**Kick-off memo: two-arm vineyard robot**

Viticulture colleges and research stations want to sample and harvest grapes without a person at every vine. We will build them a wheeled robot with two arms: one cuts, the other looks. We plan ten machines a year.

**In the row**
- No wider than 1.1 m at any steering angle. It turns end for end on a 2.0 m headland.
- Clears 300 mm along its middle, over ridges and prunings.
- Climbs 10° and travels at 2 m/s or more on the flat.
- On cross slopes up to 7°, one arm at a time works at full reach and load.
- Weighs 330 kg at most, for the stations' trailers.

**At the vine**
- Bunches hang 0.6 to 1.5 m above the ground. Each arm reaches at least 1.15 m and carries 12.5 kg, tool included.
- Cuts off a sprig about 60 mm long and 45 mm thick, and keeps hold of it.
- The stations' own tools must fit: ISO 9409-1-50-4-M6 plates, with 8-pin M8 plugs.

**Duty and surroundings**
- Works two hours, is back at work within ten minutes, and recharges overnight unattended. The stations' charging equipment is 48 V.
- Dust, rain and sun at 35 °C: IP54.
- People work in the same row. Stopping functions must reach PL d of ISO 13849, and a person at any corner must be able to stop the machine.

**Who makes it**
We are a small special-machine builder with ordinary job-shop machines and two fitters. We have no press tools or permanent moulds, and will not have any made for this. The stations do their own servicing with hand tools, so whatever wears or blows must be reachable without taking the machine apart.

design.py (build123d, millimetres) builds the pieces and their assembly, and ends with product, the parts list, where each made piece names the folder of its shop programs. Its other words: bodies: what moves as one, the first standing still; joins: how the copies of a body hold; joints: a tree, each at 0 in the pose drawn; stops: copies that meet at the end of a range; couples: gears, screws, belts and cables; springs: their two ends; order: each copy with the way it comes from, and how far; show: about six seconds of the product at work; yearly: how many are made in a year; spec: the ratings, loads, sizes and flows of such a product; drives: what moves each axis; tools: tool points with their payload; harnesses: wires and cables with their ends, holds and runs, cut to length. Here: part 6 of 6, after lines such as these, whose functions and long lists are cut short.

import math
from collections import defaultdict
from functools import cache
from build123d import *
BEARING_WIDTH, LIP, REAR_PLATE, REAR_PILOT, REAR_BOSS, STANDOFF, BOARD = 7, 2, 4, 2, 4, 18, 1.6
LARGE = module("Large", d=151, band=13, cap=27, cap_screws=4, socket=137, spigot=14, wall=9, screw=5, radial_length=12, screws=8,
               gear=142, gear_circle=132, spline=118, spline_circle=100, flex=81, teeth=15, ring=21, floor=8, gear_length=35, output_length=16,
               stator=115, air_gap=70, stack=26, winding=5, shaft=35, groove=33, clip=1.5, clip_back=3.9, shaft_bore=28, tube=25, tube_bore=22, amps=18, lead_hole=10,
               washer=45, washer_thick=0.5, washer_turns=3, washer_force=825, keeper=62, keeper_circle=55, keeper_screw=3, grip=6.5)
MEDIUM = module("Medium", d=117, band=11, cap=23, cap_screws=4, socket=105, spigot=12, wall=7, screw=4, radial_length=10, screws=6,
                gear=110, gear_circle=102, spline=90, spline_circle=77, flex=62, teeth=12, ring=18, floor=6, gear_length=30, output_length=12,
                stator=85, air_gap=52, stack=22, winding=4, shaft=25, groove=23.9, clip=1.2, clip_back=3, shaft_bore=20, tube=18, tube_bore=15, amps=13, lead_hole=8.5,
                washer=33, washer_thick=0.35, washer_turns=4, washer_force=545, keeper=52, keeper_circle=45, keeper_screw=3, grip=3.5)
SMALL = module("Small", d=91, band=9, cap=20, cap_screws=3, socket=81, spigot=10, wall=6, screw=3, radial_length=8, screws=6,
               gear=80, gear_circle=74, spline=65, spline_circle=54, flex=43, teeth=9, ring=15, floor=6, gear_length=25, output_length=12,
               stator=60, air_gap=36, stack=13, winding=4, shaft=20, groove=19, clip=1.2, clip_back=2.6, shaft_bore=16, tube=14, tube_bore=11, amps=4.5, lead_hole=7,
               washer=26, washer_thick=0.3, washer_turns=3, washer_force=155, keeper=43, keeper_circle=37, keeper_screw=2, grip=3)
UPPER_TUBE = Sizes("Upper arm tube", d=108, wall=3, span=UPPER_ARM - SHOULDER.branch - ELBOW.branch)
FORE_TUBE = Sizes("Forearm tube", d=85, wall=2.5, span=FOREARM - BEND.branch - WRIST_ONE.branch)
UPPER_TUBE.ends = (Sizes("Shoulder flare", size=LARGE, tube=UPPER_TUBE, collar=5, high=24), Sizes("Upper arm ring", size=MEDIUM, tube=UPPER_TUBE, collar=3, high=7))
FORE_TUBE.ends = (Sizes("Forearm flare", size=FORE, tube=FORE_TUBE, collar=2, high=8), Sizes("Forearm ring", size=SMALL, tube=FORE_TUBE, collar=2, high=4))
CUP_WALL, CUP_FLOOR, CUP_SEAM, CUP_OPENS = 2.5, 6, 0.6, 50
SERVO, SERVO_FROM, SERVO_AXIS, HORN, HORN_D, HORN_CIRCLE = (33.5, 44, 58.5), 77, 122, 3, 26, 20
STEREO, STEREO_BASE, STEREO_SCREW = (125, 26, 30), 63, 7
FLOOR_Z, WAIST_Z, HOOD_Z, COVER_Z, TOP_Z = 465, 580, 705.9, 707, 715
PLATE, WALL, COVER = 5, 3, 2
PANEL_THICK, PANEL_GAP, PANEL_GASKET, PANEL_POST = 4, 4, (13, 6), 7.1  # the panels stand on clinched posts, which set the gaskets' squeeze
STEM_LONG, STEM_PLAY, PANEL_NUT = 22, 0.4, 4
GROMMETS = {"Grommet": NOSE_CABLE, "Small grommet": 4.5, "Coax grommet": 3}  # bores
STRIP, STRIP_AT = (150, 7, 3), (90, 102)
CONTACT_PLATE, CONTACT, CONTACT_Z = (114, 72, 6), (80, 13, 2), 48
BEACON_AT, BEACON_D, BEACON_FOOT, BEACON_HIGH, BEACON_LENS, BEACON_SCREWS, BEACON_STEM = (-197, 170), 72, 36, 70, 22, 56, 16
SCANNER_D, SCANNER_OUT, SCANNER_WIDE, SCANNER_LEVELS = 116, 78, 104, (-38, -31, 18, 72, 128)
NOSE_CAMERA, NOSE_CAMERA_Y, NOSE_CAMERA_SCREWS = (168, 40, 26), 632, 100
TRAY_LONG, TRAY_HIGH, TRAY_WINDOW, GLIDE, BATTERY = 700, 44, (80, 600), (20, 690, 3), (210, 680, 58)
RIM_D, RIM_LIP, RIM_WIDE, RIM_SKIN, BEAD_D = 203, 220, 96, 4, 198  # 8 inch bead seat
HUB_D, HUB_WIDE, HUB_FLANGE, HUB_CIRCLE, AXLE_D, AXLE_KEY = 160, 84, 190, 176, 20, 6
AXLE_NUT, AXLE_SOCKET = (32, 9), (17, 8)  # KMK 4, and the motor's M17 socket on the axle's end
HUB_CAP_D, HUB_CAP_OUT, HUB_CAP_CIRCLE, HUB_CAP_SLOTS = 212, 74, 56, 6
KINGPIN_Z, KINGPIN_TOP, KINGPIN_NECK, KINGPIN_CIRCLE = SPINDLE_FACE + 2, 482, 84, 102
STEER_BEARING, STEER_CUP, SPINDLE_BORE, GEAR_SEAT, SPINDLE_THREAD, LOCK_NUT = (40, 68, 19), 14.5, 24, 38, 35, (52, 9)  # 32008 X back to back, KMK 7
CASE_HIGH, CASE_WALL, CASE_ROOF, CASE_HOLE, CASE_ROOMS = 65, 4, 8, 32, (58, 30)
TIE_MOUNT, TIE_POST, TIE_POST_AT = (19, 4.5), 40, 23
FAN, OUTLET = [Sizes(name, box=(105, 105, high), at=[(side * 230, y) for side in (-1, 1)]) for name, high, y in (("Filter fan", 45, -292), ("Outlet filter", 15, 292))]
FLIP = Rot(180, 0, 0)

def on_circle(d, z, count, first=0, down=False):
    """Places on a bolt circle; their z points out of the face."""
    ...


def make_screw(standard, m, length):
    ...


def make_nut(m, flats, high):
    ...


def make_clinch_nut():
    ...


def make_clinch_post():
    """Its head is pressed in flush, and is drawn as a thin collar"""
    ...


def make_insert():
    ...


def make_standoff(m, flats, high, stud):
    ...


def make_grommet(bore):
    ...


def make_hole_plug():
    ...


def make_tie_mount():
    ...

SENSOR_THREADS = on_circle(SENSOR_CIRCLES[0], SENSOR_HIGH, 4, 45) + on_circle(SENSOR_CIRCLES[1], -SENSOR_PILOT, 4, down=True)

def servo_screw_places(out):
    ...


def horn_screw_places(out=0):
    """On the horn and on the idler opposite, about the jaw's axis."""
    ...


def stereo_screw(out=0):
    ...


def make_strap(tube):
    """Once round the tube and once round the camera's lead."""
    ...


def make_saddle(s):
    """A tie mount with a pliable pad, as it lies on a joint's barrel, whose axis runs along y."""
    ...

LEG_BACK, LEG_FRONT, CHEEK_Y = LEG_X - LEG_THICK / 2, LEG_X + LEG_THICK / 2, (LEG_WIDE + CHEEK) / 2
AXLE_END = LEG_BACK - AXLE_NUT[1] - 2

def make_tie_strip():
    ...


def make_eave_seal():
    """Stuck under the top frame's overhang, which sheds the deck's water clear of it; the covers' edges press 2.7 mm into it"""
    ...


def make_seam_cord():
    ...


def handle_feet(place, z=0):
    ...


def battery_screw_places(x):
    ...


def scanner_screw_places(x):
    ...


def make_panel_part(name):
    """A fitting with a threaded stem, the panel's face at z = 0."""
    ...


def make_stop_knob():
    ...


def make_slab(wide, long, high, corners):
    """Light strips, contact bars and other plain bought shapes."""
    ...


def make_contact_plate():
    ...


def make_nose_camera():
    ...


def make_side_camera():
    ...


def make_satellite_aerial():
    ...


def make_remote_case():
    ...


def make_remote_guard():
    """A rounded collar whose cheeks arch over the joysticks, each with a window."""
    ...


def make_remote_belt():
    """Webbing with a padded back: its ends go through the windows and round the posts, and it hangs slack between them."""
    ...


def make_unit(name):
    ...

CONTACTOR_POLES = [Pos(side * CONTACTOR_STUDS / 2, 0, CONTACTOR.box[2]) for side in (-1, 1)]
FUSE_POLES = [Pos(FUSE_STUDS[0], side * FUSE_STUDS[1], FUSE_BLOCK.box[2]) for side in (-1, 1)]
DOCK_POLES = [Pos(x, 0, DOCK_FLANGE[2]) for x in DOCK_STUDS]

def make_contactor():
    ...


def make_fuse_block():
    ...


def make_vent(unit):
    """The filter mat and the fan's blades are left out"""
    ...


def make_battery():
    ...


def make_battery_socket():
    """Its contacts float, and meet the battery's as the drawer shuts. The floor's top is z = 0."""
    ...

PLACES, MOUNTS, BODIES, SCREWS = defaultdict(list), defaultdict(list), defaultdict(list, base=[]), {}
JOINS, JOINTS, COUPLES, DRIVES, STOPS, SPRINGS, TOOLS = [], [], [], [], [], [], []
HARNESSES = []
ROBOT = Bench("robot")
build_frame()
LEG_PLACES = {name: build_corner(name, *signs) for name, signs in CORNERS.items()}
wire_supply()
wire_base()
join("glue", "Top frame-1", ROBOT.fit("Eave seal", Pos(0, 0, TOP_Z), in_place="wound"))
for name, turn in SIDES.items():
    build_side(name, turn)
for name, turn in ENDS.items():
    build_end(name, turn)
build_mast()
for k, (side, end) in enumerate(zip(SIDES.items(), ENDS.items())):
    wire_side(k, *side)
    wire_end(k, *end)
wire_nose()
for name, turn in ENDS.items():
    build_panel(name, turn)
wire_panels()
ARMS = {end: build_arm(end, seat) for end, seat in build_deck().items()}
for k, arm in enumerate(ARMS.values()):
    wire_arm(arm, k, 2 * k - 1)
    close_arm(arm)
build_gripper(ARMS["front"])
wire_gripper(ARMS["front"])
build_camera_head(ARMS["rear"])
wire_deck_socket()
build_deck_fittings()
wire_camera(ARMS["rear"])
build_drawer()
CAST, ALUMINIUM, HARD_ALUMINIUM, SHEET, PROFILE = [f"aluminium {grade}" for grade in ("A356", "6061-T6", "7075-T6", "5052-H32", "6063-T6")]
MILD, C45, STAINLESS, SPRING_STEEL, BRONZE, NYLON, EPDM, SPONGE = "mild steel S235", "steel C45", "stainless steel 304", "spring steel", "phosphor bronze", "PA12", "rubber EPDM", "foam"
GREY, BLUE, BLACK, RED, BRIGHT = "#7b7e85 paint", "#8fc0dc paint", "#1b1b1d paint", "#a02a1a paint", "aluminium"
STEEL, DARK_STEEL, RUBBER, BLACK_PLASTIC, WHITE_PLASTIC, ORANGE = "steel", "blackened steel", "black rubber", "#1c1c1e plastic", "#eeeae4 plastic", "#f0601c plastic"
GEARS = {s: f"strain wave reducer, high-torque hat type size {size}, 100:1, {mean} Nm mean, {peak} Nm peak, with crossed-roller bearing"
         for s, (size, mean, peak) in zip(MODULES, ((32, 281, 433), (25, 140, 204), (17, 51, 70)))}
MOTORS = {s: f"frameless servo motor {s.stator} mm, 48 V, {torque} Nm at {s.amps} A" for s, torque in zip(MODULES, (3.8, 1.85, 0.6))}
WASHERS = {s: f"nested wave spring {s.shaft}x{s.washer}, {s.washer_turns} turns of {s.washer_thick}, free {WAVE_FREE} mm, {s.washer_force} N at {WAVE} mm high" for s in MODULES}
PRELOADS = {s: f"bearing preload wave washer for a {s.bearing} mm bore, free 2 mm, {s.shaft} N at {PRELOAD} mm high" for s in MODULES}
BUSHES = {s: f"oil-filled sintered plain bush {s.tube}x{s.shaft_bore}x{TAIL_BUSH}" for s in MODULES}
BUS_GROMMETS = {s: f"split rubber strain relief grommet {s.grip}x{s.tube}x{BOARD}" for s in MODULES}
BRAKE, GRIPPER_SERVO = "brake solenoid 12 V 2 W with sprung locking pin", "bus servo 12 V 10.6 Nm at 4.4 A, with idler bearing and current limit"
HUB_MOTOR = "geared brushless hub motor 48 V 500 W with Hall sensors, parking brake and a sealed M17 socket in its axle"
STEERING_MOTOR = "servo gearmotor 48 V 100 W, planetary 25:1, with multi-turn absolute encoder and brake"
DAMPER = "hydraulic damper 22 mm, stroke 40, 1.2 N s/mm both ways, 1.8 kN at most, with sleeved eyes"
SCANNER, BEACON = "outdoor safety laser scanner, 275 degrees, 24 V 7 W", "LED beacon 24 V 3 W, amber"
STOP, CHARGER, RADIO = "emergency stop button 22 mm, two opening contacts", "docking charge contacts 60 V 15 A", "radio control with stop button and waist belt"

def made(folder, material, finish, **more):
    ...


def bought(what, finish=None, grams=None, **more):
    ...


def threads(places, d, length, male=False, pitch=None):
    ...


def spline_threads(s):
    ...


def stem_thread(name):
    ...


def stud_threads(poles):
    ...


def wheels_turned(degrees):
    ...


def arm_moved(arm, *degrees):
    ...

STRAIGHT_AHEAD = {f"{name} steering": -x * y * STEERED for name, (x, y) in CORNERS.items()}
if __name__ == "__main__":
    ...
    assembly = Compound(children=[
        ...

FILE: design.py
        *[place * make_panel_part("Stub aerial") for place in PLACES["Stub aerial"]],  # Stub aerial
        *[place * make_panel_part("Whip aerial") for place in PLACES["Whip aerial"]],  # Whip aerial
        *[place * make_panel_part("Fuse holder") for place in PLACES["Fuse holder"]],  # Fuse holder
        *[place * make_panel_part("Main switch") for place in PLACES["Main switch"]],  # Main switch
        *[place * make_panel_part("Key switch") for place in PLACES["Key switch"]],  # Key switch
        *[place * make_panel_part("Blue button") for place in PLACES["Blue button"]],  # Blue button
        *[place * make_panel_part("Amber button") for place in PLACES["Amber button"]],  # Amber button
        *[place * make_panel_part("Green button") for place in PLACES["Green button"]],  # Green button
        *[place * make_panel_part("Black button") for place in PLACES["Black button"]],  # Black button
        *[place * make_panel_part("Stop button") for place in PLACES["Stop button"]],  # Stop button
        *[place * make_stop_knob() for place in PLACES["Stop knob"]],  # Stop knob
        *[place * make_nut(12, 15, PANEL_NUT) for place in PLACES["Panel nut M12"]],  # Panel nut M12
        *[place * make_nut(16, 19, PANEL_NUT) for place in PLACES["Panel nut M16"]],  # Panel nut M16
        *[place * make_nut(22, 27, PANEL_NUT) for place in PLACES["Panel nut M22"]],  # Panel nut M22
        *[place * make_slab(*STRIP, 1) for place in PLACES["Light strip"]],  # Light strip
        *[place * make_contact_plate() for place in PLACES["Contact plate"]],  # Contact plate
        *[place * make_slab(*CONTACT, 1) for place in PLACES["Contact bar"]],  # Contact bar
        *[place * make_nose_camera() for place in PLACES["Nose camera"]],  # Nose camera
        *[place * make_side_camera() for place in PLACES["Side camera"]],  # Side camera
        *[place * make_satellite_aerial() for place in PLACES["Satellite aerial"]],  # Satellite aerial
        *[place * make_remote_case() for place in PLACES["Remote case"]],  # Remote case
        *[place * make_remote_guard() for place in PLACES["Remote guard"]],  # Remote guard
        *[place * make_remote_belt() for place in PLACES["Remote belt"]],  # Remote belt
        *[place * make_stop_knob() for place in PLACES["Remote stop knob"]],  # Remote stop knob
        *[place * make_unit("Wheel drive") for place in PLACES["Wheel drive"]],  # Wheel drive
        *[place * make_unit("Steering drive") for place in PLACES["Steering drive"]],  # Steering drive
        *[place * make_unit("Arm controller") for place in PLACES["Arm controller"]],  # Arm controller
        *[place * make_unit("Computer") for place in PLACES["Computer"]],  # Computer
        *[place * make_unit("Router") for place in PLACES["Router"]],  # Router
        *[place * make_unit("Radio receiver") for place in PLACES["Radio receiver"]],  # Radio receiver
        *[place * make_unit("Safety relay") for place in PLACES["Safety relay"]],  # Safety relay
        *[place * make_unit("Converter") for place in PLACES["Converter"]],  # Converter
        *[place * make_unit("Brake chopper") for place in PLACES["Brake chopper"]],  # Brake chopper
        *[place * make_unit("Inertial sensor") for place in PLACES["Inertial sensor"]],  # Inertial sensor
        *[place * make_vent(FAN) for place in PLACES["Filter fan"]],  # Filter fan
        *[place * make_vent(OUTLET) for place in PLACES["Outlet filter"]],  # Outlet filter
        *[place * make_contactor() for place in PLACES["Contactor"]],  # Contactor
        *[place * make_fuse_block() for place in PLACES["Fuse block"]],  # Fuse block
        *[place * make_battery() for place in PLACES["Battery"]],  # Battery
        *[place * make_battery_socket() for place in PLACES["Battery socket"]],  # Battery socket
        *[place * make_standoff(3, 5, STANDOFF, PLATE) for place in PLACES["Board post"]],  # Board post
        *[place * make_standoff(4, 7, TIE_POST, 8) for place in PLACES["Tie post"]],  # Tie post
        *[place * make_tie_mount() for place in PLACES["Tie mount"]],  # Tie mount
        *[place * make_nut(3, 5.5, 2.4) for place in PLACES["Nut M3"]],  # Nut M3
        *[place * make_nut(6, 10, 5.2) for place in PLACES["Nut M6"]],  # Nut M6
        *[place * make_tie_strip() for place in PLACES["Tie strip"]],  # Tie strip
        *[place * make_clinch_nut() for place in PLACES["Clinch nut"]],  # Clinch nut
        *[place * make_clinch_post() for place in PLACES["Clinch post"]],  # Clinch post
        *[place * make_insert() for place in PLACES["Insert"]],  # Insert
        *[place * make_grommet(GROMMETS["Grommet"]) for place in PLACES["Grommet"]],  # Grommet
        *[place * make_grommet(GROMMETS["Small grommet"]) for place in PLACES["Small grommet"]],  # Small grommet
        *[place * make_grommet(GROMMETS["Coax grommet"]) for place in PLACES["Coax grommet"]],  # Coax grommet
        *[place * make_hole_plug() for place in PLACES["Blanking plug"]],  # Blanking plug
        *[place * make_hole_plug() for place in PLACES["Breather"]],  # Breather
        *[place * make_eave_seal() for place in PLACES["Eave seal"]],  # Eave seal
        *[place * make_seam_cord() for place in PLACES["Seam cord"]],  # Seam cord
        *[place * make_strap(UPPER_TUBE) for place in PLACES["Upper arm strap"]],  # Upper arm strap
        *[place * make_strap(FORE_TUBE) for place in PLACES["Forearm strap"]],  # Forearm strap
        *[place * make_saddle(LARGE) for place in PLACES["Large saddle"]],  # Large saddle
        *[place * make_saddle(SMALL) for place in PLACES["Small saddle"]],  # Small saddle
        *[place * make_screw("ISO10642", 3, 8) for place in PLACES["Sunk screw M3x8"]],  # Sunk screw M3x8
        *[place * make_screw("ISO10642", 4, 10) for place in PLACES["Sunk screw M4x10"]],  # Sunk screw M4x10
        *[place * make_screw("ISO10642", 5, 12) for place in PLACES["Sunk screw M5x12"]],  # Sunk screw M5x12
        *[place * make_screw("ISO10642", 5, 16) for place in PLACES["Sunk screw M5x16"]],  # Sunk screw M5x16
        *[place * make_screw("ISO4762", 2, 6) for place in PLACES["Cap screw M2x6"]],  # Cap screw M2x6
        *[place * make_screw("ISO4762", 2.5, 6) for place in PLACES["Cap screw M2.5x6"]],  # Cap screw M2.5x6
        *[place * make_screw("ISO4762", 2.5, 8) for place in PLACES["Cap screw M2.5x8"]],  # Cap screw M2.5x8
        *[place * make_screw("ISO4762", 2.5, 16) for place in PLACES["Cap screw M2.5x16"]],  # Cap screw M2.5x16
        *[place * make_screw("ISO4762", 3, 6) for place in PLACES["Cap screw M3x6"]],  # Cap screw M3x6
        *[place * make_screw("ISO4762", 3, 12) for place in PLACES["Cap screw M3x12"]],  # Cap screw M3x12
        *[place * make_screw("ISO4762", 3, 25) for place in PLACES["Cap screw M3x25"]],  # Cap screw M3x25
        *[place * make_screw("ISO4762", 4, 8) for place in PLACES["Cap screw M4x8"]],  # Cap screw M4x8
        *[place * make_screw("ISO4762", 4, 10) for place in PLACES["Cap screw M4x10"]],  # Cap screw M4x10
        *[place * make_screw("ISO4762", 4, 12) for place in PLACES["Cap screw M4x12"]],  # Cap screw M4x12
        *[place * make_screw("ISO4762", 4, 14) for place in PLACES["Cap screw M4x14"]],  # Cap screw M4x14
        *[place * make_screw("ISO4762", 4, 30) for place in PLACES["Cap screw M4x30"]],  # Cap screw M4x30
        *[place * make_screw("ISO4762", 5, 12) for place in PLACES["Cap screw M5x12"]],  # Cap screw M5x12
        *[place * make_screw("ISO4762", 5, 16) for place in PLACES["Cap screw M5x16"]],  # Cap screw M5x16
        *[place * make_screw("ISO4762", 5, 35) for place in PLACES["Cap screw M5x35"]],  # Cap screw M5x35
        *[place * make_screw("ISO4762", 5, 60) for place in PLACES["Cap screw M5x60"]],  # Cap screw M5x60
        *[place * make_screw("ISO4762", 5, 70) for place in PLACES["Cap screw M5x70"]],  # Cap screw M5x70
        *[place * make_screw("ISO4762", 6, 14) for place in PLACES["Cap screw M6x14"]],  # Cap screw M6x14
        *[place * make_screw("ISO4762", 6, 16) for place in PLACES["Cap screw M6x16"]],  # Cap screw M6x16
        *[place * make_screw("ISO4762", 6, 18) for place in PLACES["Cap screw M6x18"]],  # Cap screw M6x18
        *[place * make_screw("ISO4762", 6, 20) for place in PLACES["Cap screw M6x20"]],  # Cap screw M6x20
        *[place * make_screw("ISO4762", 6, 35) for place in PLACES["Cap screw M6x35"]],  # Cap screw M6x35
        *[place * make_screw("ISO4762", 8, 20) for place in PLACES["Cap screw M8x20"]],  # Cap screw M8x20
        *[place * make_screw("ISO4762", 8, 25) for place in PLACES["Cap screw M8x25"]],  # Cap screw M8x25
        *[place * make_screw("ISO7380", 4, 10) for place in PLACES["Button screw M4x10"]],  # Button screw M4x10
        *[place * make_screw("ISO7380", 4, 12) for place in PLACES["Button screw M4x12"]],  # Button screw M4x12
        *[place * make_screw("ISO7380", 5, 10) for place in PLACES["Button screw M5x10"]],  # Button screw M5x10
        *[place * make_screw("ISO7380", 5, 12) for place in PLACES["Button screw M5x12"]],  # Button screw M5x12
        *[place * make_screw("ISO7380", 6, 10) for place in PLACES["Button screw M6x10"]],  # Button screw M6x10
        *[place * make_screw("ISO7380", 6, 20) for place in PLACES["Button screw M6x20"]],  # Button screw M6x20
        *[place * make_screw("ISO7380", 6, 40) for place in PLACES["Button screw M6x40"]],  # Button screw M6x40
        *[place * make_screw("ISO7380", 8, 16) for place in PLACES["Button screw M8x16"]],  # Button screw M8x16
        *[place * make_screw("ISO7380", 8, 45) for place in PLACES["Button screw M8x45"]],  # Button screw M8x45
    ])

product = {
    "name": "Two-arm vineyard robot",
    "yearly": 10,
    "pieces": {
        "Shoulder housing": made("shoulder_housing", CAST, GREY),
        "Elbow housing": made("elbow_housing", CAST, GREY),
        "Forearm housing": made("forearm_housing", CAST, GREY),
        "Wrist housing": made("wrist_housing", CAST, GREY),
        "Elbow bend": made("elbow_bend", CAST, GREY),
        "Foot": made("foot", ALUMINIUM, BRIGHT),
        "Upper arm tube": made("upper_arm_tube", ALUMINIUM, BRIGHT),
        "Forearm tube": made("forearm_tube", ALUMINIUM, BRIGHT),
        "Shoulder flare": made("shoulder_flare", ALUMINIUM, BRIGHT),
        "Upper arm ring": made("upper_arm_ring", ALUMINIUM, BRIGHT),
        "Forearm flare": made("forearm_flare", ALUMINIUM, BRIGHT),
        "Forearm ring": made("forearm_ring", ALUMINIUM, BRIGHT),
        "Tool housing": made("tool_housing", ALUMINIUM, BRIGHT),
        "Tool flange": made("tool_flange", HARD_ALUMINIUM, BRIGHT),
        "Forearm band": made("forearm_band", EPDM, RUBBER),
        "Large cap": made("large_cap", NYLON, BLUE),
        "Large band": made("large_band", EPDM, RUBBER),
        "Large output flange": made("large_output_flange", HARD_ALUMINIUM, BRIGHT),
        "Large cable tube": made("large_cable_tube", ALUMINIUM, BRIGHT),
        "Large motor shaft": made("large_motor_shaft", C45, STEEL),
        "Large keeper": made("large_keeper", STAINLESS, STEEL),
        "Large shaft spacer": made("large_shaft_spacer", C45, STEEL),
        "Large bus grommet": bought(BUS_GROMMETS[LARGE], RUBBER, 3.5, material="rubber"),
        "Large rear flange": made("large_rear_flange", ALUMINIUM, BRIGHT),
        "Large brake star": made("large_brake_star", SPRING_STEEL, STEEL),
        "Large drive board": made("large_drive_board", "FR4", "green plastic"),
        "Large roller ring": bought(GEARS[LARGE], STEEL, 780),
        "Large flexspline": bought(GEARS[LARGE], STEEL, 170),
        "Large circular spline": bought(GEARS[LARGE], STEEL, 1150, threads=spline_threads(LARGE)),
        "Large wave generator": bought(GEARS[LARGE], STEEL, 380),
        "Large stator": bought(MOTORS[LARGE], "copper", 900),
        "Large rotor": bought(MOTORS[LARGE], STEEL, 260),
        "Large inner race": bought("ball bearing 6807-2RS C3 35x47x7", STEEL, 11),
        "Large outer race": bought("ball bearing 6807-2RS C3 35x47x7", STEEL, 18),
        "Large seal": bought("ORING 138x2"),
        "Large tail bush": bought(BUSHES[LARGE], "bronze", 3),
        "Large brake shim": made("large_brake_shim", BRONZE, "bronze"),
        "Large gasket": made("large_gasket", SPONGE, RUBBER),
        "Large wave washer": bought(WASHERS[LARGE], DARK_STEEL, material="spring steel", flexible=True),
        "Large preload washer": bought(PRELOADS[LARGE], DARK_STEEL, 0.9, material="spring steel", flexible=True),
        "Large circlip": bought("circlip DIN 471 35x1.5", DARK_STEEL, 4, material="spring steel", flexible=True),
        "Large motor encoder": bought("magnetic encoder ring 54 mm on a hub", DARK_STEEL, 19),
        "Large output encoder": bought("absolute magnetic encoder ring 24x39x2", DARK_STEEL, 5.5),
        "Medium cap": made("medium_cap", NYLON, BLUE),
        "Medium band": made("medium_band", EPDM, RUBBER),
        "Medium output flange": made("medium_output_flange", HARD_ALUMINIUM, BRIGHT),
        "Medium cable tube": made("medium_cable_tube", ALUMINIUM, BRIGHT),
        "Medium motor shaft": made("medium_motor_shaft", C45, STEEL),
        "Medium keeper": made("medium_keeper", STAINLESS, STEEL),
        "Medium shaft spacer": made("medium_shaft_spacer", C45, STEEL),
        "Medium bus grommet": bought(BUS_GROMMETS[MEDIUM], RUBBER, 2, material="rubber"),
        "Medium rear flange": made("medium_rear_flange", ALUMINIUM, BRIGHT),
        "Medium brake star": made("medium_brake_star", SPRING_STEEL, STEEL),
        "Medium drive board": made("medium_drive_board", "FR4", "green plastic"),
        "Medium roller ring": bought(GEARS[MEDIUM], STEEL, 430),
        "Medium flexspline": bought(GEARS[MEDIUM], STEEL, 110),
        "Medium circular spline": bought(GEARS[MEDIUM], STEEL, 550, threads=spline_threads(MEDIUM)),
        "Medium wave generator": bought(GEARS[MEDIUM], STEEL, 175),
        "Medium stator": bought(MOTORS[MEDIUM], "copper", 440),
        "Medium rotor": bought(MOTORS[MEDIUM], STEEL, 130),
        "Medium inner race": bought("ball bearing 6805-2RS C3 25x37x7", STEEL, 8),
        "Medium outer race": bought("ball bearing 6805-2RS C3 25x37x7", STEEL, 14),
        "Medium seal": bought("ORING 106x2"),
        "Medium tail bush": bought(BUSHES[MEDIUM], "bronze", 3),
        "Medium brake shim": made("medium_brake_shim", BRONZE, "bronze"),
        "Medium gasket": made("medium_gasket", SPONGE, RUBBER),
        "Medium wave washer": bought(WASHERS[MEDIUM], DARK_STEEL, material="spring steel", flexible=True),
        "Medium preload washer": bought(PRELOADS[MEDIUM], DARK_STEEL, 0.7, material="spring steel", flexible=True),
        "Medium circlip": bought("circlip DIN 471 25x1.2", DARK_STEEL, 2, material="spring steel", flexible=True),
        "Medium motor encoder": bought("magnetic encoder ring 44 mm on a hub", DARK_STEEL, 14),
        "Medium output encoder": bought("absolute magnetic encoder ring 17x29x2", DARK_STEEL, 4),
        "Small cap": made("small_cap", NYLON, BLUE),
        "Small band": made("small_band", EPDM, RUBBER),
        "Small output flange": made("small_output_flange", HARD_ALUMINIUM, BRIGHT),
        "Small cable tube": made("small_cable_tube", ALUMINIUM, BRIGHT),
        "Small motor shaft": made("small_motor_shaft", C45, STEEL),
        "Small keeper": made("small_keeper", STAINLESS, STEEL),
        "Small shaft spacer": made("small_shaft_spacer", C45, STEEL),
        "Small bus grommet": bought(BUS_GROMMETS[SMALL], RUBBER, 1.2, material="rubber"),
        "Small rear flange": made("small_rear_flange", ALUMINIUM, BRIGHT),
        "Small brake star": made("small_brake_star", SPRING_STEEL, STEEL),
        "Small drive board": made("small_drive_board", "FR4", "green plastic"),
        "Small roller ring": bought(GEARS[SMALL], STEEL, 190),
        "Small flexspline": bought(GEARS[SMALL], STEEL, 55),
        "Small circular spline": bought(GEARS[SMALL], STEEL, 245, threads=spline_threads(SMALL)),
        "Small wave generator": bought(GEARS[SMALL], STEEL, 60),
        "Small stator": bought(MOTORS[SMALL], "copper", 190),
        "Small rotor": bought(MOTORS[SMALL], STEEL, 55),
        "Small inner race": bought("ball bearing 6804-2RS C3 20x32x7", STEEL, 7),
        "Small outer race": bought("ball bearing 6804-2RS C3 20x32x7", STEEL, 12),
        "Small seal": bought("ORING 76x2"),
        "Small tail bush": bought(BUSHES[SMALL], "bronze", 3),
        "Small brake shim": made("small_brake_shim", BRONZE, "bronze"),
        "Small gasket": made("small_gasket", SPONGE, RUBBER),
        "Small wave washer": bought(WASHERS[SMALL], DARK_STEEL, material="spring steel", flexible=True),
        "Small preload washer": bought(PRELOADS[SMALL], DARK_STEEL, 0.6, material="spring steel", flexible=True),
        "Small circlip": bought("circlip DIN 471 20x1.2", DARK_STEEL, 1.3, material="spring steel"),
        "Small motor encoder": bought("magnetic encoder ring 39 mm on a hub", DARK_STEEL, 12),
        "Small output encoder": bought("absolute magnetic encoder ring 13x24x2", DARK_STEEL, 3),
        "Brake solenoid": bought(BRAKE, STEEL, 12),
        "Brake pin": bought(BRAKE, STEEL, 1.3),
        "Standoff": bought("hexagon standoff M3x18, male and female", "brass", 3, threads=threads([Pos(0, 0, STANDOFF)], 3, 7) + threads([Location()], 3, 10, male=True)),
        "Bus post": bought("push-in nylon post 6x22 for a cable tie", WHITE_PLASTIC, 0.7),
        "Force sensor": bought("six-axis force sensor 100 N 10 Nm about its tare, overload 100 Nm, with pins and tool interface, 48 V in, 12 V 2 A out, 3 A for 1 s", STEEL, 160, threads=threads(SENSOR_THREADS, 4, 8)),
        "Sensor seal": bought("ORING 62x1.5"),
        "Tool socket": bought("panel connector M8, 8 pins", STEEL, 6, threads=threads([Location()], 8, 8, male=True, pitch=1)),

        "Foot dowel": bought("ISO2338 8x20"),
        "Tool dowel": bought("ISO2338 6x16"),
        "Gripper neck": made("gripper_neck", NYLON, BLACK_PLASTIC),
        "Fixed cup": made("fixed_cup", NYLON, WHITE_PLASTIC),
        "Moving cup": made("moving_cup", NYLON, WHITE_PLASTIC),
        "Blade": bought("stainless slitter blade 38x19x0.6, single bevel, two holes", STEEL, 3),
        "Anvil": made("anvil", ALUMINIUM, BRIGHT),
        "Camera wedge": made("camera_wedge", NYLON, WHITE_PLASTIC),
        "Servo case": bought(GRIPPER_SERVO, BLACK_PLASTIC, 155, threads=threads(servo_screw_places(SERVO[0] / 2), 2.5, 6)),
        "Servo horn": bought(GRIPPER_SERVO, BRIGHT, 16, threads=threads(horn_screw_places(), 2.5, HORN - 0.1)),
        "Stereo camera": bought(f"stereo camera, {STEREO_BASE} mm base, USB 5 V 2 W", BLACK_PLASTIC, 100, threads=threads([stereo_screw()], 6, 8)),
        "Floor": made("floor", MILD, BLACK),
        "Cross wall": made("cross_wall", MILD, BLACK),
        "Long wall": made("long_wall", MILD, BLACK),
        "Top frame": made("top_frame", MILD, BLACK),
        "Post": made("post", MILD, BLACK),
        "Tunnel post": made("tunnel_post", MILD, BLACK),
        "Rib": made("rib", MILD, BLACK),
        "Sill": made("sill", MILD, BLACK),
        "Beam": made("beam", MILD, BLACK),
        "Lintel": made("lintel", MILD, BLACK),
        "Tunnel": made("tunnel", MILD, BLACK),
        "Tunnel end": made("tunnel_end", MILD, BLACK),
        "Battery tray": made("battery_tray", MILD, BLACK),
        "Drawer front": made("drawer_front", MILD, BLACK),
        "Glide": made("glide", "ABS", WHITE_PLASTIC),
        "Deck": made("deck", ALUMINIUM, BRIGHT),
        "Front deck end": made("front_deck_end", ALUMINIUM, BLACK),
        "Rear deck end": made("rear_deck_end", ALUMINIUM, BLACK),
        "Left hatch": made("left_hatch", ALUMINIUM, BRIGHT),
        "Right hatch": made("right_hatch", ALUMINIUM, BRIGHT),
        "Middle hatch": made("middle_hatch", ALUMINIUM, BRIGHT),
        "Side hatch gasket": made("side_hatch_gasket", SPONGE, RUBBER),
        "Middle hatch gasket": made("middle_hatch_gasket", SPONGE, RUBBER),
        "Left cover": made("left_cover", SHEET, BLACK),
        "Right cover": made("right_cover", SHEET, BLACK),
        "Front apron": made("front_apron", SHEET, BLACK),
        "Front hood": made("front_hood", SHEET, BLACK),
        "Front panel": made("front_panel", SHEET, "#eef1f5 paint"),
        "Rear apron": made("rear_apron", SHEET, BLACK),
        "Rear hood": made("rear_hood", SHEET, BLACK),
        "Rear panel": made("rear_panel", SHEET, "#eef1f5 paint"),
        "Panel gasket": made("panel_gasket", SPONGE, RUBBER),
        "Coaming": made("coaming", SHEET, BLACK),
        "Arm seat": made("arm_seat", ALUMINIUM, BRIGHT),
        "Pedestal end": made("pedestal_end", ALUMINIUM, BRIGHT),
        "Ridge": made("ridge", ALUMINIUM, BRIGHT),
        "Gable": made("gable", ALUMINIUM, BRIGHT),
        "Rail": made("rail", PROFILE, BRIGHT),
        "Long leg": made("long_leg", PROFILE, BRIGHT),
        "Short leg": made("short_leg", PROFILE, BRIGHT),
        "Kingpin housing": made("kingpin_housing", ALUMINIUM, BLACK),
        "Centring ring": made("centring_ring", ALUMINIUM, BRIGHT),
        "Spindle": made("spindle", C45, "zinc steel"),
        "Steering gear": made("steering_gear", C45, STEEL),
        "Pinion": made("pinion", C45, STEEL),
        "Gear case": made("gear_case", ALUMINIUM, BRIGHT),
        "Steering disc": made("steering_disc", HARD_ALUMINIUM, RED),
        "Cheek": made("cheek", HARD_ALUMINIUM, RED),
        "Guide block": made("guide_block", HARD_ALUMINIUM, BLACK),
        "Guide sleeve": made("guide_sleeve", HARD_ALUMINIUM, BLACK),
        "Wheel carrier": made("wheel_carrier", HARD_ALUMINIUM, BLACK),
        "Guide rod": made("guide_rod", "alloy steel 42CrMo4", "chrome"),
        "Spring seat": made("spring_seat", ALUMINIUM, RED),
        "Spring": made("spring", "spring steel", DARK_STEEL),
        "Bump stop": made("bump_stop", "rubber NR", RUBBER),
        "Damper": bought(DAMPER, BLACK, 110),
        "Damper rod": bought(DAMPER, DARK_STEEL, 65),
        "Stop ring": made("stop_ring", STAINLESS, STEEL),
        "Rebound buffer": made("rebound_buffer", "rubber NR", RUBBER),
        "Rim half": made("rim_half", ALUMINIUM, BLACK),
        "Hub cap": made("hub_cap", NYLON, BLACK_PLASTIC),
        "Scanner bracket": made("scanner_bracket", MILD, BLACK),
        "Beacon foot": made("beacon_foot", NYLON, BLACK_PLASTIC),
        "Camera mount": made("camera_mount", NYLON, BLACK_PLASTIC),
        "Mast holder": made("mast_holder", NYLON, BLACK_PLASTIC),
        "Mast": made("mast", ALUMINIUM, BLACK),
        "Power board": made("power_board", "FR4", "green plastic"),
        "Link bar": made("link_bar", "copper", "copper"),
        "Tyre": bought("knobby tyre 14x5-8, foam filled", RUBBER, 3400, material="rubber"),
        "Hub axle": bought(HUB_MOTOR, STEEL, 3800, threads=threads([Pos(0, 0, LEG_BACK + 2)], AXLE_D, LEG_BACK + 2 - AXLE_END, male=True, pitch=1) + threads([Pos(0, 0, AXLE_END)], *AXLE_SOCKET, male=True, pitch=1)),
        "Hub shell": bought(HUB_MOTOR, BLACK, 2900, threads=threads(on_circle(HUB_CIRCLE, -RIM_SKIN, 6), 6, 12) + threads(on_circle(HUB_CAP_CIRCLE, HUB_WIDE / 2, 3, 30), 4, 9)),
        "Axle nut": bought("self-locking shaft nut KMK 4, M20x1, zinc plated", STEEL, 30, threads=threads([Pos(0, 0, AXLE_NUT[1])], AXLE_D, AXLE_NUT[1], pitch=1)),
        "Hub plug": bought("angled hybrid plug M17, 3 power and 7 signal contacts, 14 A, IP67", DARK_STEEL, 55, threads=threads([FLIP], *AXLE_SOCKET, pitch=1)),
        "Cable clip": bought("rubber-lined P-clip DIN 3016 9x12, stainless", DARK_STEEL, 6),
        "Steering motor": bought(STEERING_MOTOR, BLACK, 1250),
        "Steering motor shaft": bought(STEERING_MOTOR, STEEL, 110, threads=threads([Pos(0, 0, KINGPIN_TOP + 0.5 - FLOOR_Z - CASE_HIGH) * FLIP], 5, 12)),
        "Steering inner race": bought("taper roller bearing 32008 X 40x68x19", STEEL, 180),
        "Steering outer race": bought("taper roller bearing 32008 X 40x68x19", STEEL, 90),
        "Kingpin seal": bought("V-ring VA-80, NBR", RUBBER, 12, material="rubber"),
        "Spindle plug": bought("split rubber sealing insert 8.5x26x12, for a 9 mm cable in a 24 mm bore", RUBBER, 6, material="rubber"),
        "Lock nut": bought("self-locking shaft nut KMK 7, M35x1.5", STEEL, 75, threads=threads([Pos(0, 0, LOCK_NUT[1])], SPINDLE_THREAD, LOCK_NUT[1], pitch=1.5)),
        "Gear key": bought("parallel key DIN 6885 A 10x8x25", STEEL, 14),
        "Stop pin": bought("ISO2338 6x20"),
        "Pinion washer": bought("wide washer 5.3x20x1.5", STEEL, 3),
        "Rod washer": bought("wide washer 8.4x40x3, stainless", STEEL, 28),
        "Leg washer": bought("wide washer ISO 7093 8.4x24x2", STEEL, 6),
        "Rail washer": bought("wide washer ISO 7093 6.4x18x1.6", STEEL, 3),
        "Guide bush": bought("plain bush 20x23x20, PTFE lined", "bronze", 15),
        "Rod wiper": bought("rod wiper 20x26x4", RUBBER, 2, material="rubber"),
        "Deck handle": bought("bridge handle 90 mm, black", BLACK_PLASTIC, 35),
        "Drawer handle": bought("cranked bridge handle 90 mm with M6 bushes, orange", ORANGE, 35, threads=threads(handle_feet(FLIP), 6, 10)),
        "Scanner optics": bought(SCANNER, BLACK_PLASTIC, 650, threads=threads(scanner_screw_places(SCANNER_WIDE / 2), 5, 9)),
        "Scanner head": bought(SCANNER, ORANGE, 500),
        "Beacon": bought(BEACON, BLACK_PLASTIC, 130, threads=threads([Location()], BEACON_STEM, 12, male=True, pitch=1)),
        "Beacon lens": bought(BEACON, "#f59a1c plastic", 30),
        "Deck socket": bought("sealed USB panel socket with lead and angled plug", BLACK_PLASTIC, 20, threads=stem_thread("Deck socket")),
        "Data socket": bought("sealed data feed-through with tethered cap", BLACK_PLASTIC, 30, threads=stem_thread("Data socket")),
        "Stub aerial": bought("panel aerial 868 MHz", BLACK_PLASTIC, 60, threads=stem_thread("Stub aerial")),
        "Whip aerial": bought("panel aerial 2.4 and 5 GHz", BLACK_PLASTIC, 30, threads=stem_thread("Whip aerial")),
        "Fuse holder": bought("panel fuse holder 5x20 with 4 A time-lag fuse", STEEL, 10, threads=stem_thread("Fuse holder")),
        "Main switch": bought("lockable two-pole rotary switch 60 V DC 10 A", BLACK_PLASTIC, 40, threads=stem_thread("Main switch")),
        "Key switch": bought("key switch 24 V 1 A", STEEL, 30, threads=stem_thread("Key switch")),
        "Blue button": bought("push button 24 V 1 A, blue", "#2196e8 plastic", 14, threads=stem_thread("Blue button")),
        "Amber button": bought("push button 24 V 1 A, amber", "#d9925a plastic", 14, threads=stem_thread("Amber button")),
        "Green button": bought("push button 24 V 1 A, green", "#4fd98a plastic", 14, threads=stem_thread("Green button")),
        "Black button": bought("push button 24 V 1 A, black", BLACK_PLASTIC, 14, threads=stem_thread("Black button")),
        "Stop button": bought(STOP, "#e3cf55 plastic", 40, threads=stem_thread("Stop button")),
        "Stop knob": bought(STOP, "#c0283a plastic", 12),
        "Panel nut M12": bought("panel nut M12x1", STEEL, 3, threads=threads([Pos(0, 0, PANEL_NUT)], 12, PANEL_NUT, pitch=1)),
        "Panel nut M16": bought("panel nut M16x1", STEEL, 4, threads=threads([Pos(0, 0, PANEL_NUT)], 16, PANEL_NUT, pitch=1)),
        "Panel nut M22": bought("panel nut M22x1", STEEL, 5, threads=threads([Pos(0, 0, PANEL_NUT)], 22, PANEL_NUT, pitch=1)),
        "Light strip": bought("self-adhesive LED strip 24 V 1.5 W, green", "#7fe0a0 plastic", 6),
        "Contact plate": bought(CHARGER, "#303034 plastic", 70),
        "Contact bar": bought(CHARGER, "copper", 18),
        "Nose camera": bought("depth and tracking camera, two USB ports, 5 V 4 W", "#30343c plastic", 220, threads=threads([Pos(side * NOSE_CAMERA_SCREWS / 2, 10, 0) for side in (-1, 1)], 5, 9)),
        "Side camera": bought("depth camera, USB 5 V 2 W", "#55585e paint", 130),
        "Satellite aerial": bought("GNSS aerial on a ground plane, with pole socket", "#70757c plastic", 210),
        "Remote case": bought(RADIO, BLACK_PLASTIC, 1200),
        "Remote guard": bought(RADIO, "#e0a020 plastic", 250),
        "Remote belt": bought(RADIO, RUBBER, 90),
        "Remote stop knob": bought(RADIO, "#c0283a plastic", 12),
        "Wheel drive": bought("CAN servo drive 48 V 15 A, 30 A peak, with brake output and isolated 24 V logic supply", BRIGHT, 350),
        "Steering drive": bought("CAN servo drive 48 V 5 A, 10 A peak, with brake output and isolated 24 V logic supply", BRIGHT, 160),
        "Arm controller": bought("DC arm controller 48 V with two-channel stop inputs and an electronic breaker, 15 A, 25 A for 2 s", STEEL, 4300),
        "Computer": bought("fanless computer 24 V 45 W with CAN", BLACK, 1300),
        "Router": bought("six-port router with WLAN and GNSS receiver 24 V 8 W", BRIGHT, 350),
        "Radio receiver": bought("radio control receiver 24 V 2 W, with CAN and two stop channels", BLACK_PLASTIC, 180),
        "Safety relay": bought("configurable two-channel safety relay 24 V 4 W, PL d, with tested outputs, a signal contact, contactor monitoring and CAN", "#e3c020 plastic", 300),
        "Converter": bought("DC converter 48 V to 24 V 150 W", BRIGHT, 520),
        "Brake chopper": bought("brake chopper with 2.2 ohm resistor, on at 56 V, 2 kJ a stop", BRIGHT, 320),
        "Inertial sensor": bought("inertial sensor, CAN, 24 V 1 W", ORANGE, 50),
        "Filter fan": bought("filter fan 92 mm, 24 V 4 W, 50 m3/h through its mat, IP54", BLACK_PLASTIC, 190),
        "Outlet filter": bought("outlet filter 92 mm, IP54", BLACK_PLASTIC, 70),
        "Contactor": bought("DC contactor 100 A with mirror contact, coil 24 V 2 W with suppressor", BLACK_PLASTIC, 350, threads=stud_threads(CONTACTOR_POLES)),
        "Fuse block": bought("fused distribution block 58 V 100 A, ten blade fuses, a pair of terminals each", BLACK_PLASTIC, 290, threads=stud_threads(FUSE_POLES)),
        "Battery": bought("LiFePO4 battery 48 V 30 Ah of fifteen 3C cells, with drawer plug, 70 A fuse and a protection board that a wake loop switches", "#2a4a80 plastic", 17000, threads=threads(battery_screw_places(BATTERY[0] / 2), 5, 10)),
        "Battery socket": bought("floating drawer connector 100 A, two poles and two signal contacts", BLACK_PLASTIC, 280, threads=stud_threads(DOCK_POLES)),
        "Board post": bought("hexagon standoff M3x18, male 5 and female", "brass", 3, threads=threads([Pos(0, 0, STANDOFF)], 3, 7) + threads([Location()], 3, PLATE, male=True)),
        "Tie post": bought("hexagon standoff M4x40, male and female", "brass", 13, threads=threads([Location()], 4, 8, male=True)),
        "Tie mount": bought("self-adhesive cable tie mount 19x19", BLACK_PLASTIC, 0.8),
        "Nut M3": bought("ISO4032 M3"),
        "Nut M6": bought("ISO4032 M6"),
        "Tie strip": made("tie_strip", MILD, BLACK),
        "Clinch nut": bought("CLINCH M4"),
        "Clinch post": bought("self-clinching standoff M4x6, stainless", STEEL, 1.3, threads=threads([Location()], 4, COVER + PANEL_GAP)),
        "Insert": bought("INSERT M4x6"),
        "Grommet": bought("split rubber grommet 6x14x2", RUBBER, 1, material="rubber"),
        "Small grommet": bought("split rubber grommet 4.5x14x2", RUBBER, 1, material="rubber"),
        "Coax grommet": bought("split rubber grommet 3x14x2", RUBBER, 1, material="rubber"),
        "Blanking plug": bought("blanking plug for a 10 mm hole", BLACK_PLASTIC, 0.7),
        "Breather": bought("press-in membrane breather for a 10 mm hole", "#9a9a96 plastic", 0.8),
        "Eave seal": bought("self-adhesive EPDM sponge strip 12x10, 2.95 m", RUBBER, 50, material="foam"),
        "Seat seal": bought("polyurethane sealant, grey, 25 ml from a cartridge", "#8c8e90 rubber", 30, material="rubber"),
        "Foot seal": bought("ORING 145x2"),
        "Beacon seal": bought("ORING 40x2"),
        "Seam cord": bought("EPDM sponge cord 5 mm, 325 mm", RUBBER, 2, material="foam"),
        "Upper arm strap": bought("hook and loop cable strap 12x450", RUBBER, 4, flexible=True),
        "Forearm strap": bought("hook and loop cable strap 12x350", RUBBER, 3, flexible=True),
        "Large saddle": bought("self-adhesive cable tie mount 28x28 with a pliable pad, on 151 mm", "#7b7e85 plastic", 1.5),
        "Small saddle": bought("self-adhesive cable tie mount 28x28 with a pliable pad, on 91 mm", "#7b7e85 plastic", 1.5),
        **{name: bought(what) for name, what in SCREWS.items()},
    },
    "bodies": BODIES,
    "joins": JOINS,
    "joints": JOINTS,
    "couples": COUPLES,
    "drives": DRIVES,
    "stops": STOPS,
    "springs": SPRINGS,
    "tools": TOOLS,
    "harnesses": HARNESSES,
    "order": ROBOT.steps,
    "show": [
        {"move": STRAIGHT_AHEAD, "seconds": 1},
        {"move": {**wheels_turned(240), **arm_moved("rear", 10, 20, -25, 25, 25, -40)}, "seconds": 1.5},
        {"move": {**arm_moved("front", -12, -25, 30, 15, -20, 45), "gripper": CUP_OPENS}, "seconds": 1.5},
        {"move": {"gripper": 0, "front J6": -45}, "seconds": 0.8},
        {"move": {**arm_moved("front", *[0] * 6), **arm_moved("rear", *[0] * 6), **dict.fromkeys(STRAIGHT_AHEAD, 0)}, "seconds": 1.5},
    ],
    "spec": {"grams": 260000, "volts": 48},  # an estimate: base 165 kg, two arms of 33 kg, their controllers 9 kg, deck, pedestal and tools 20 kg
}
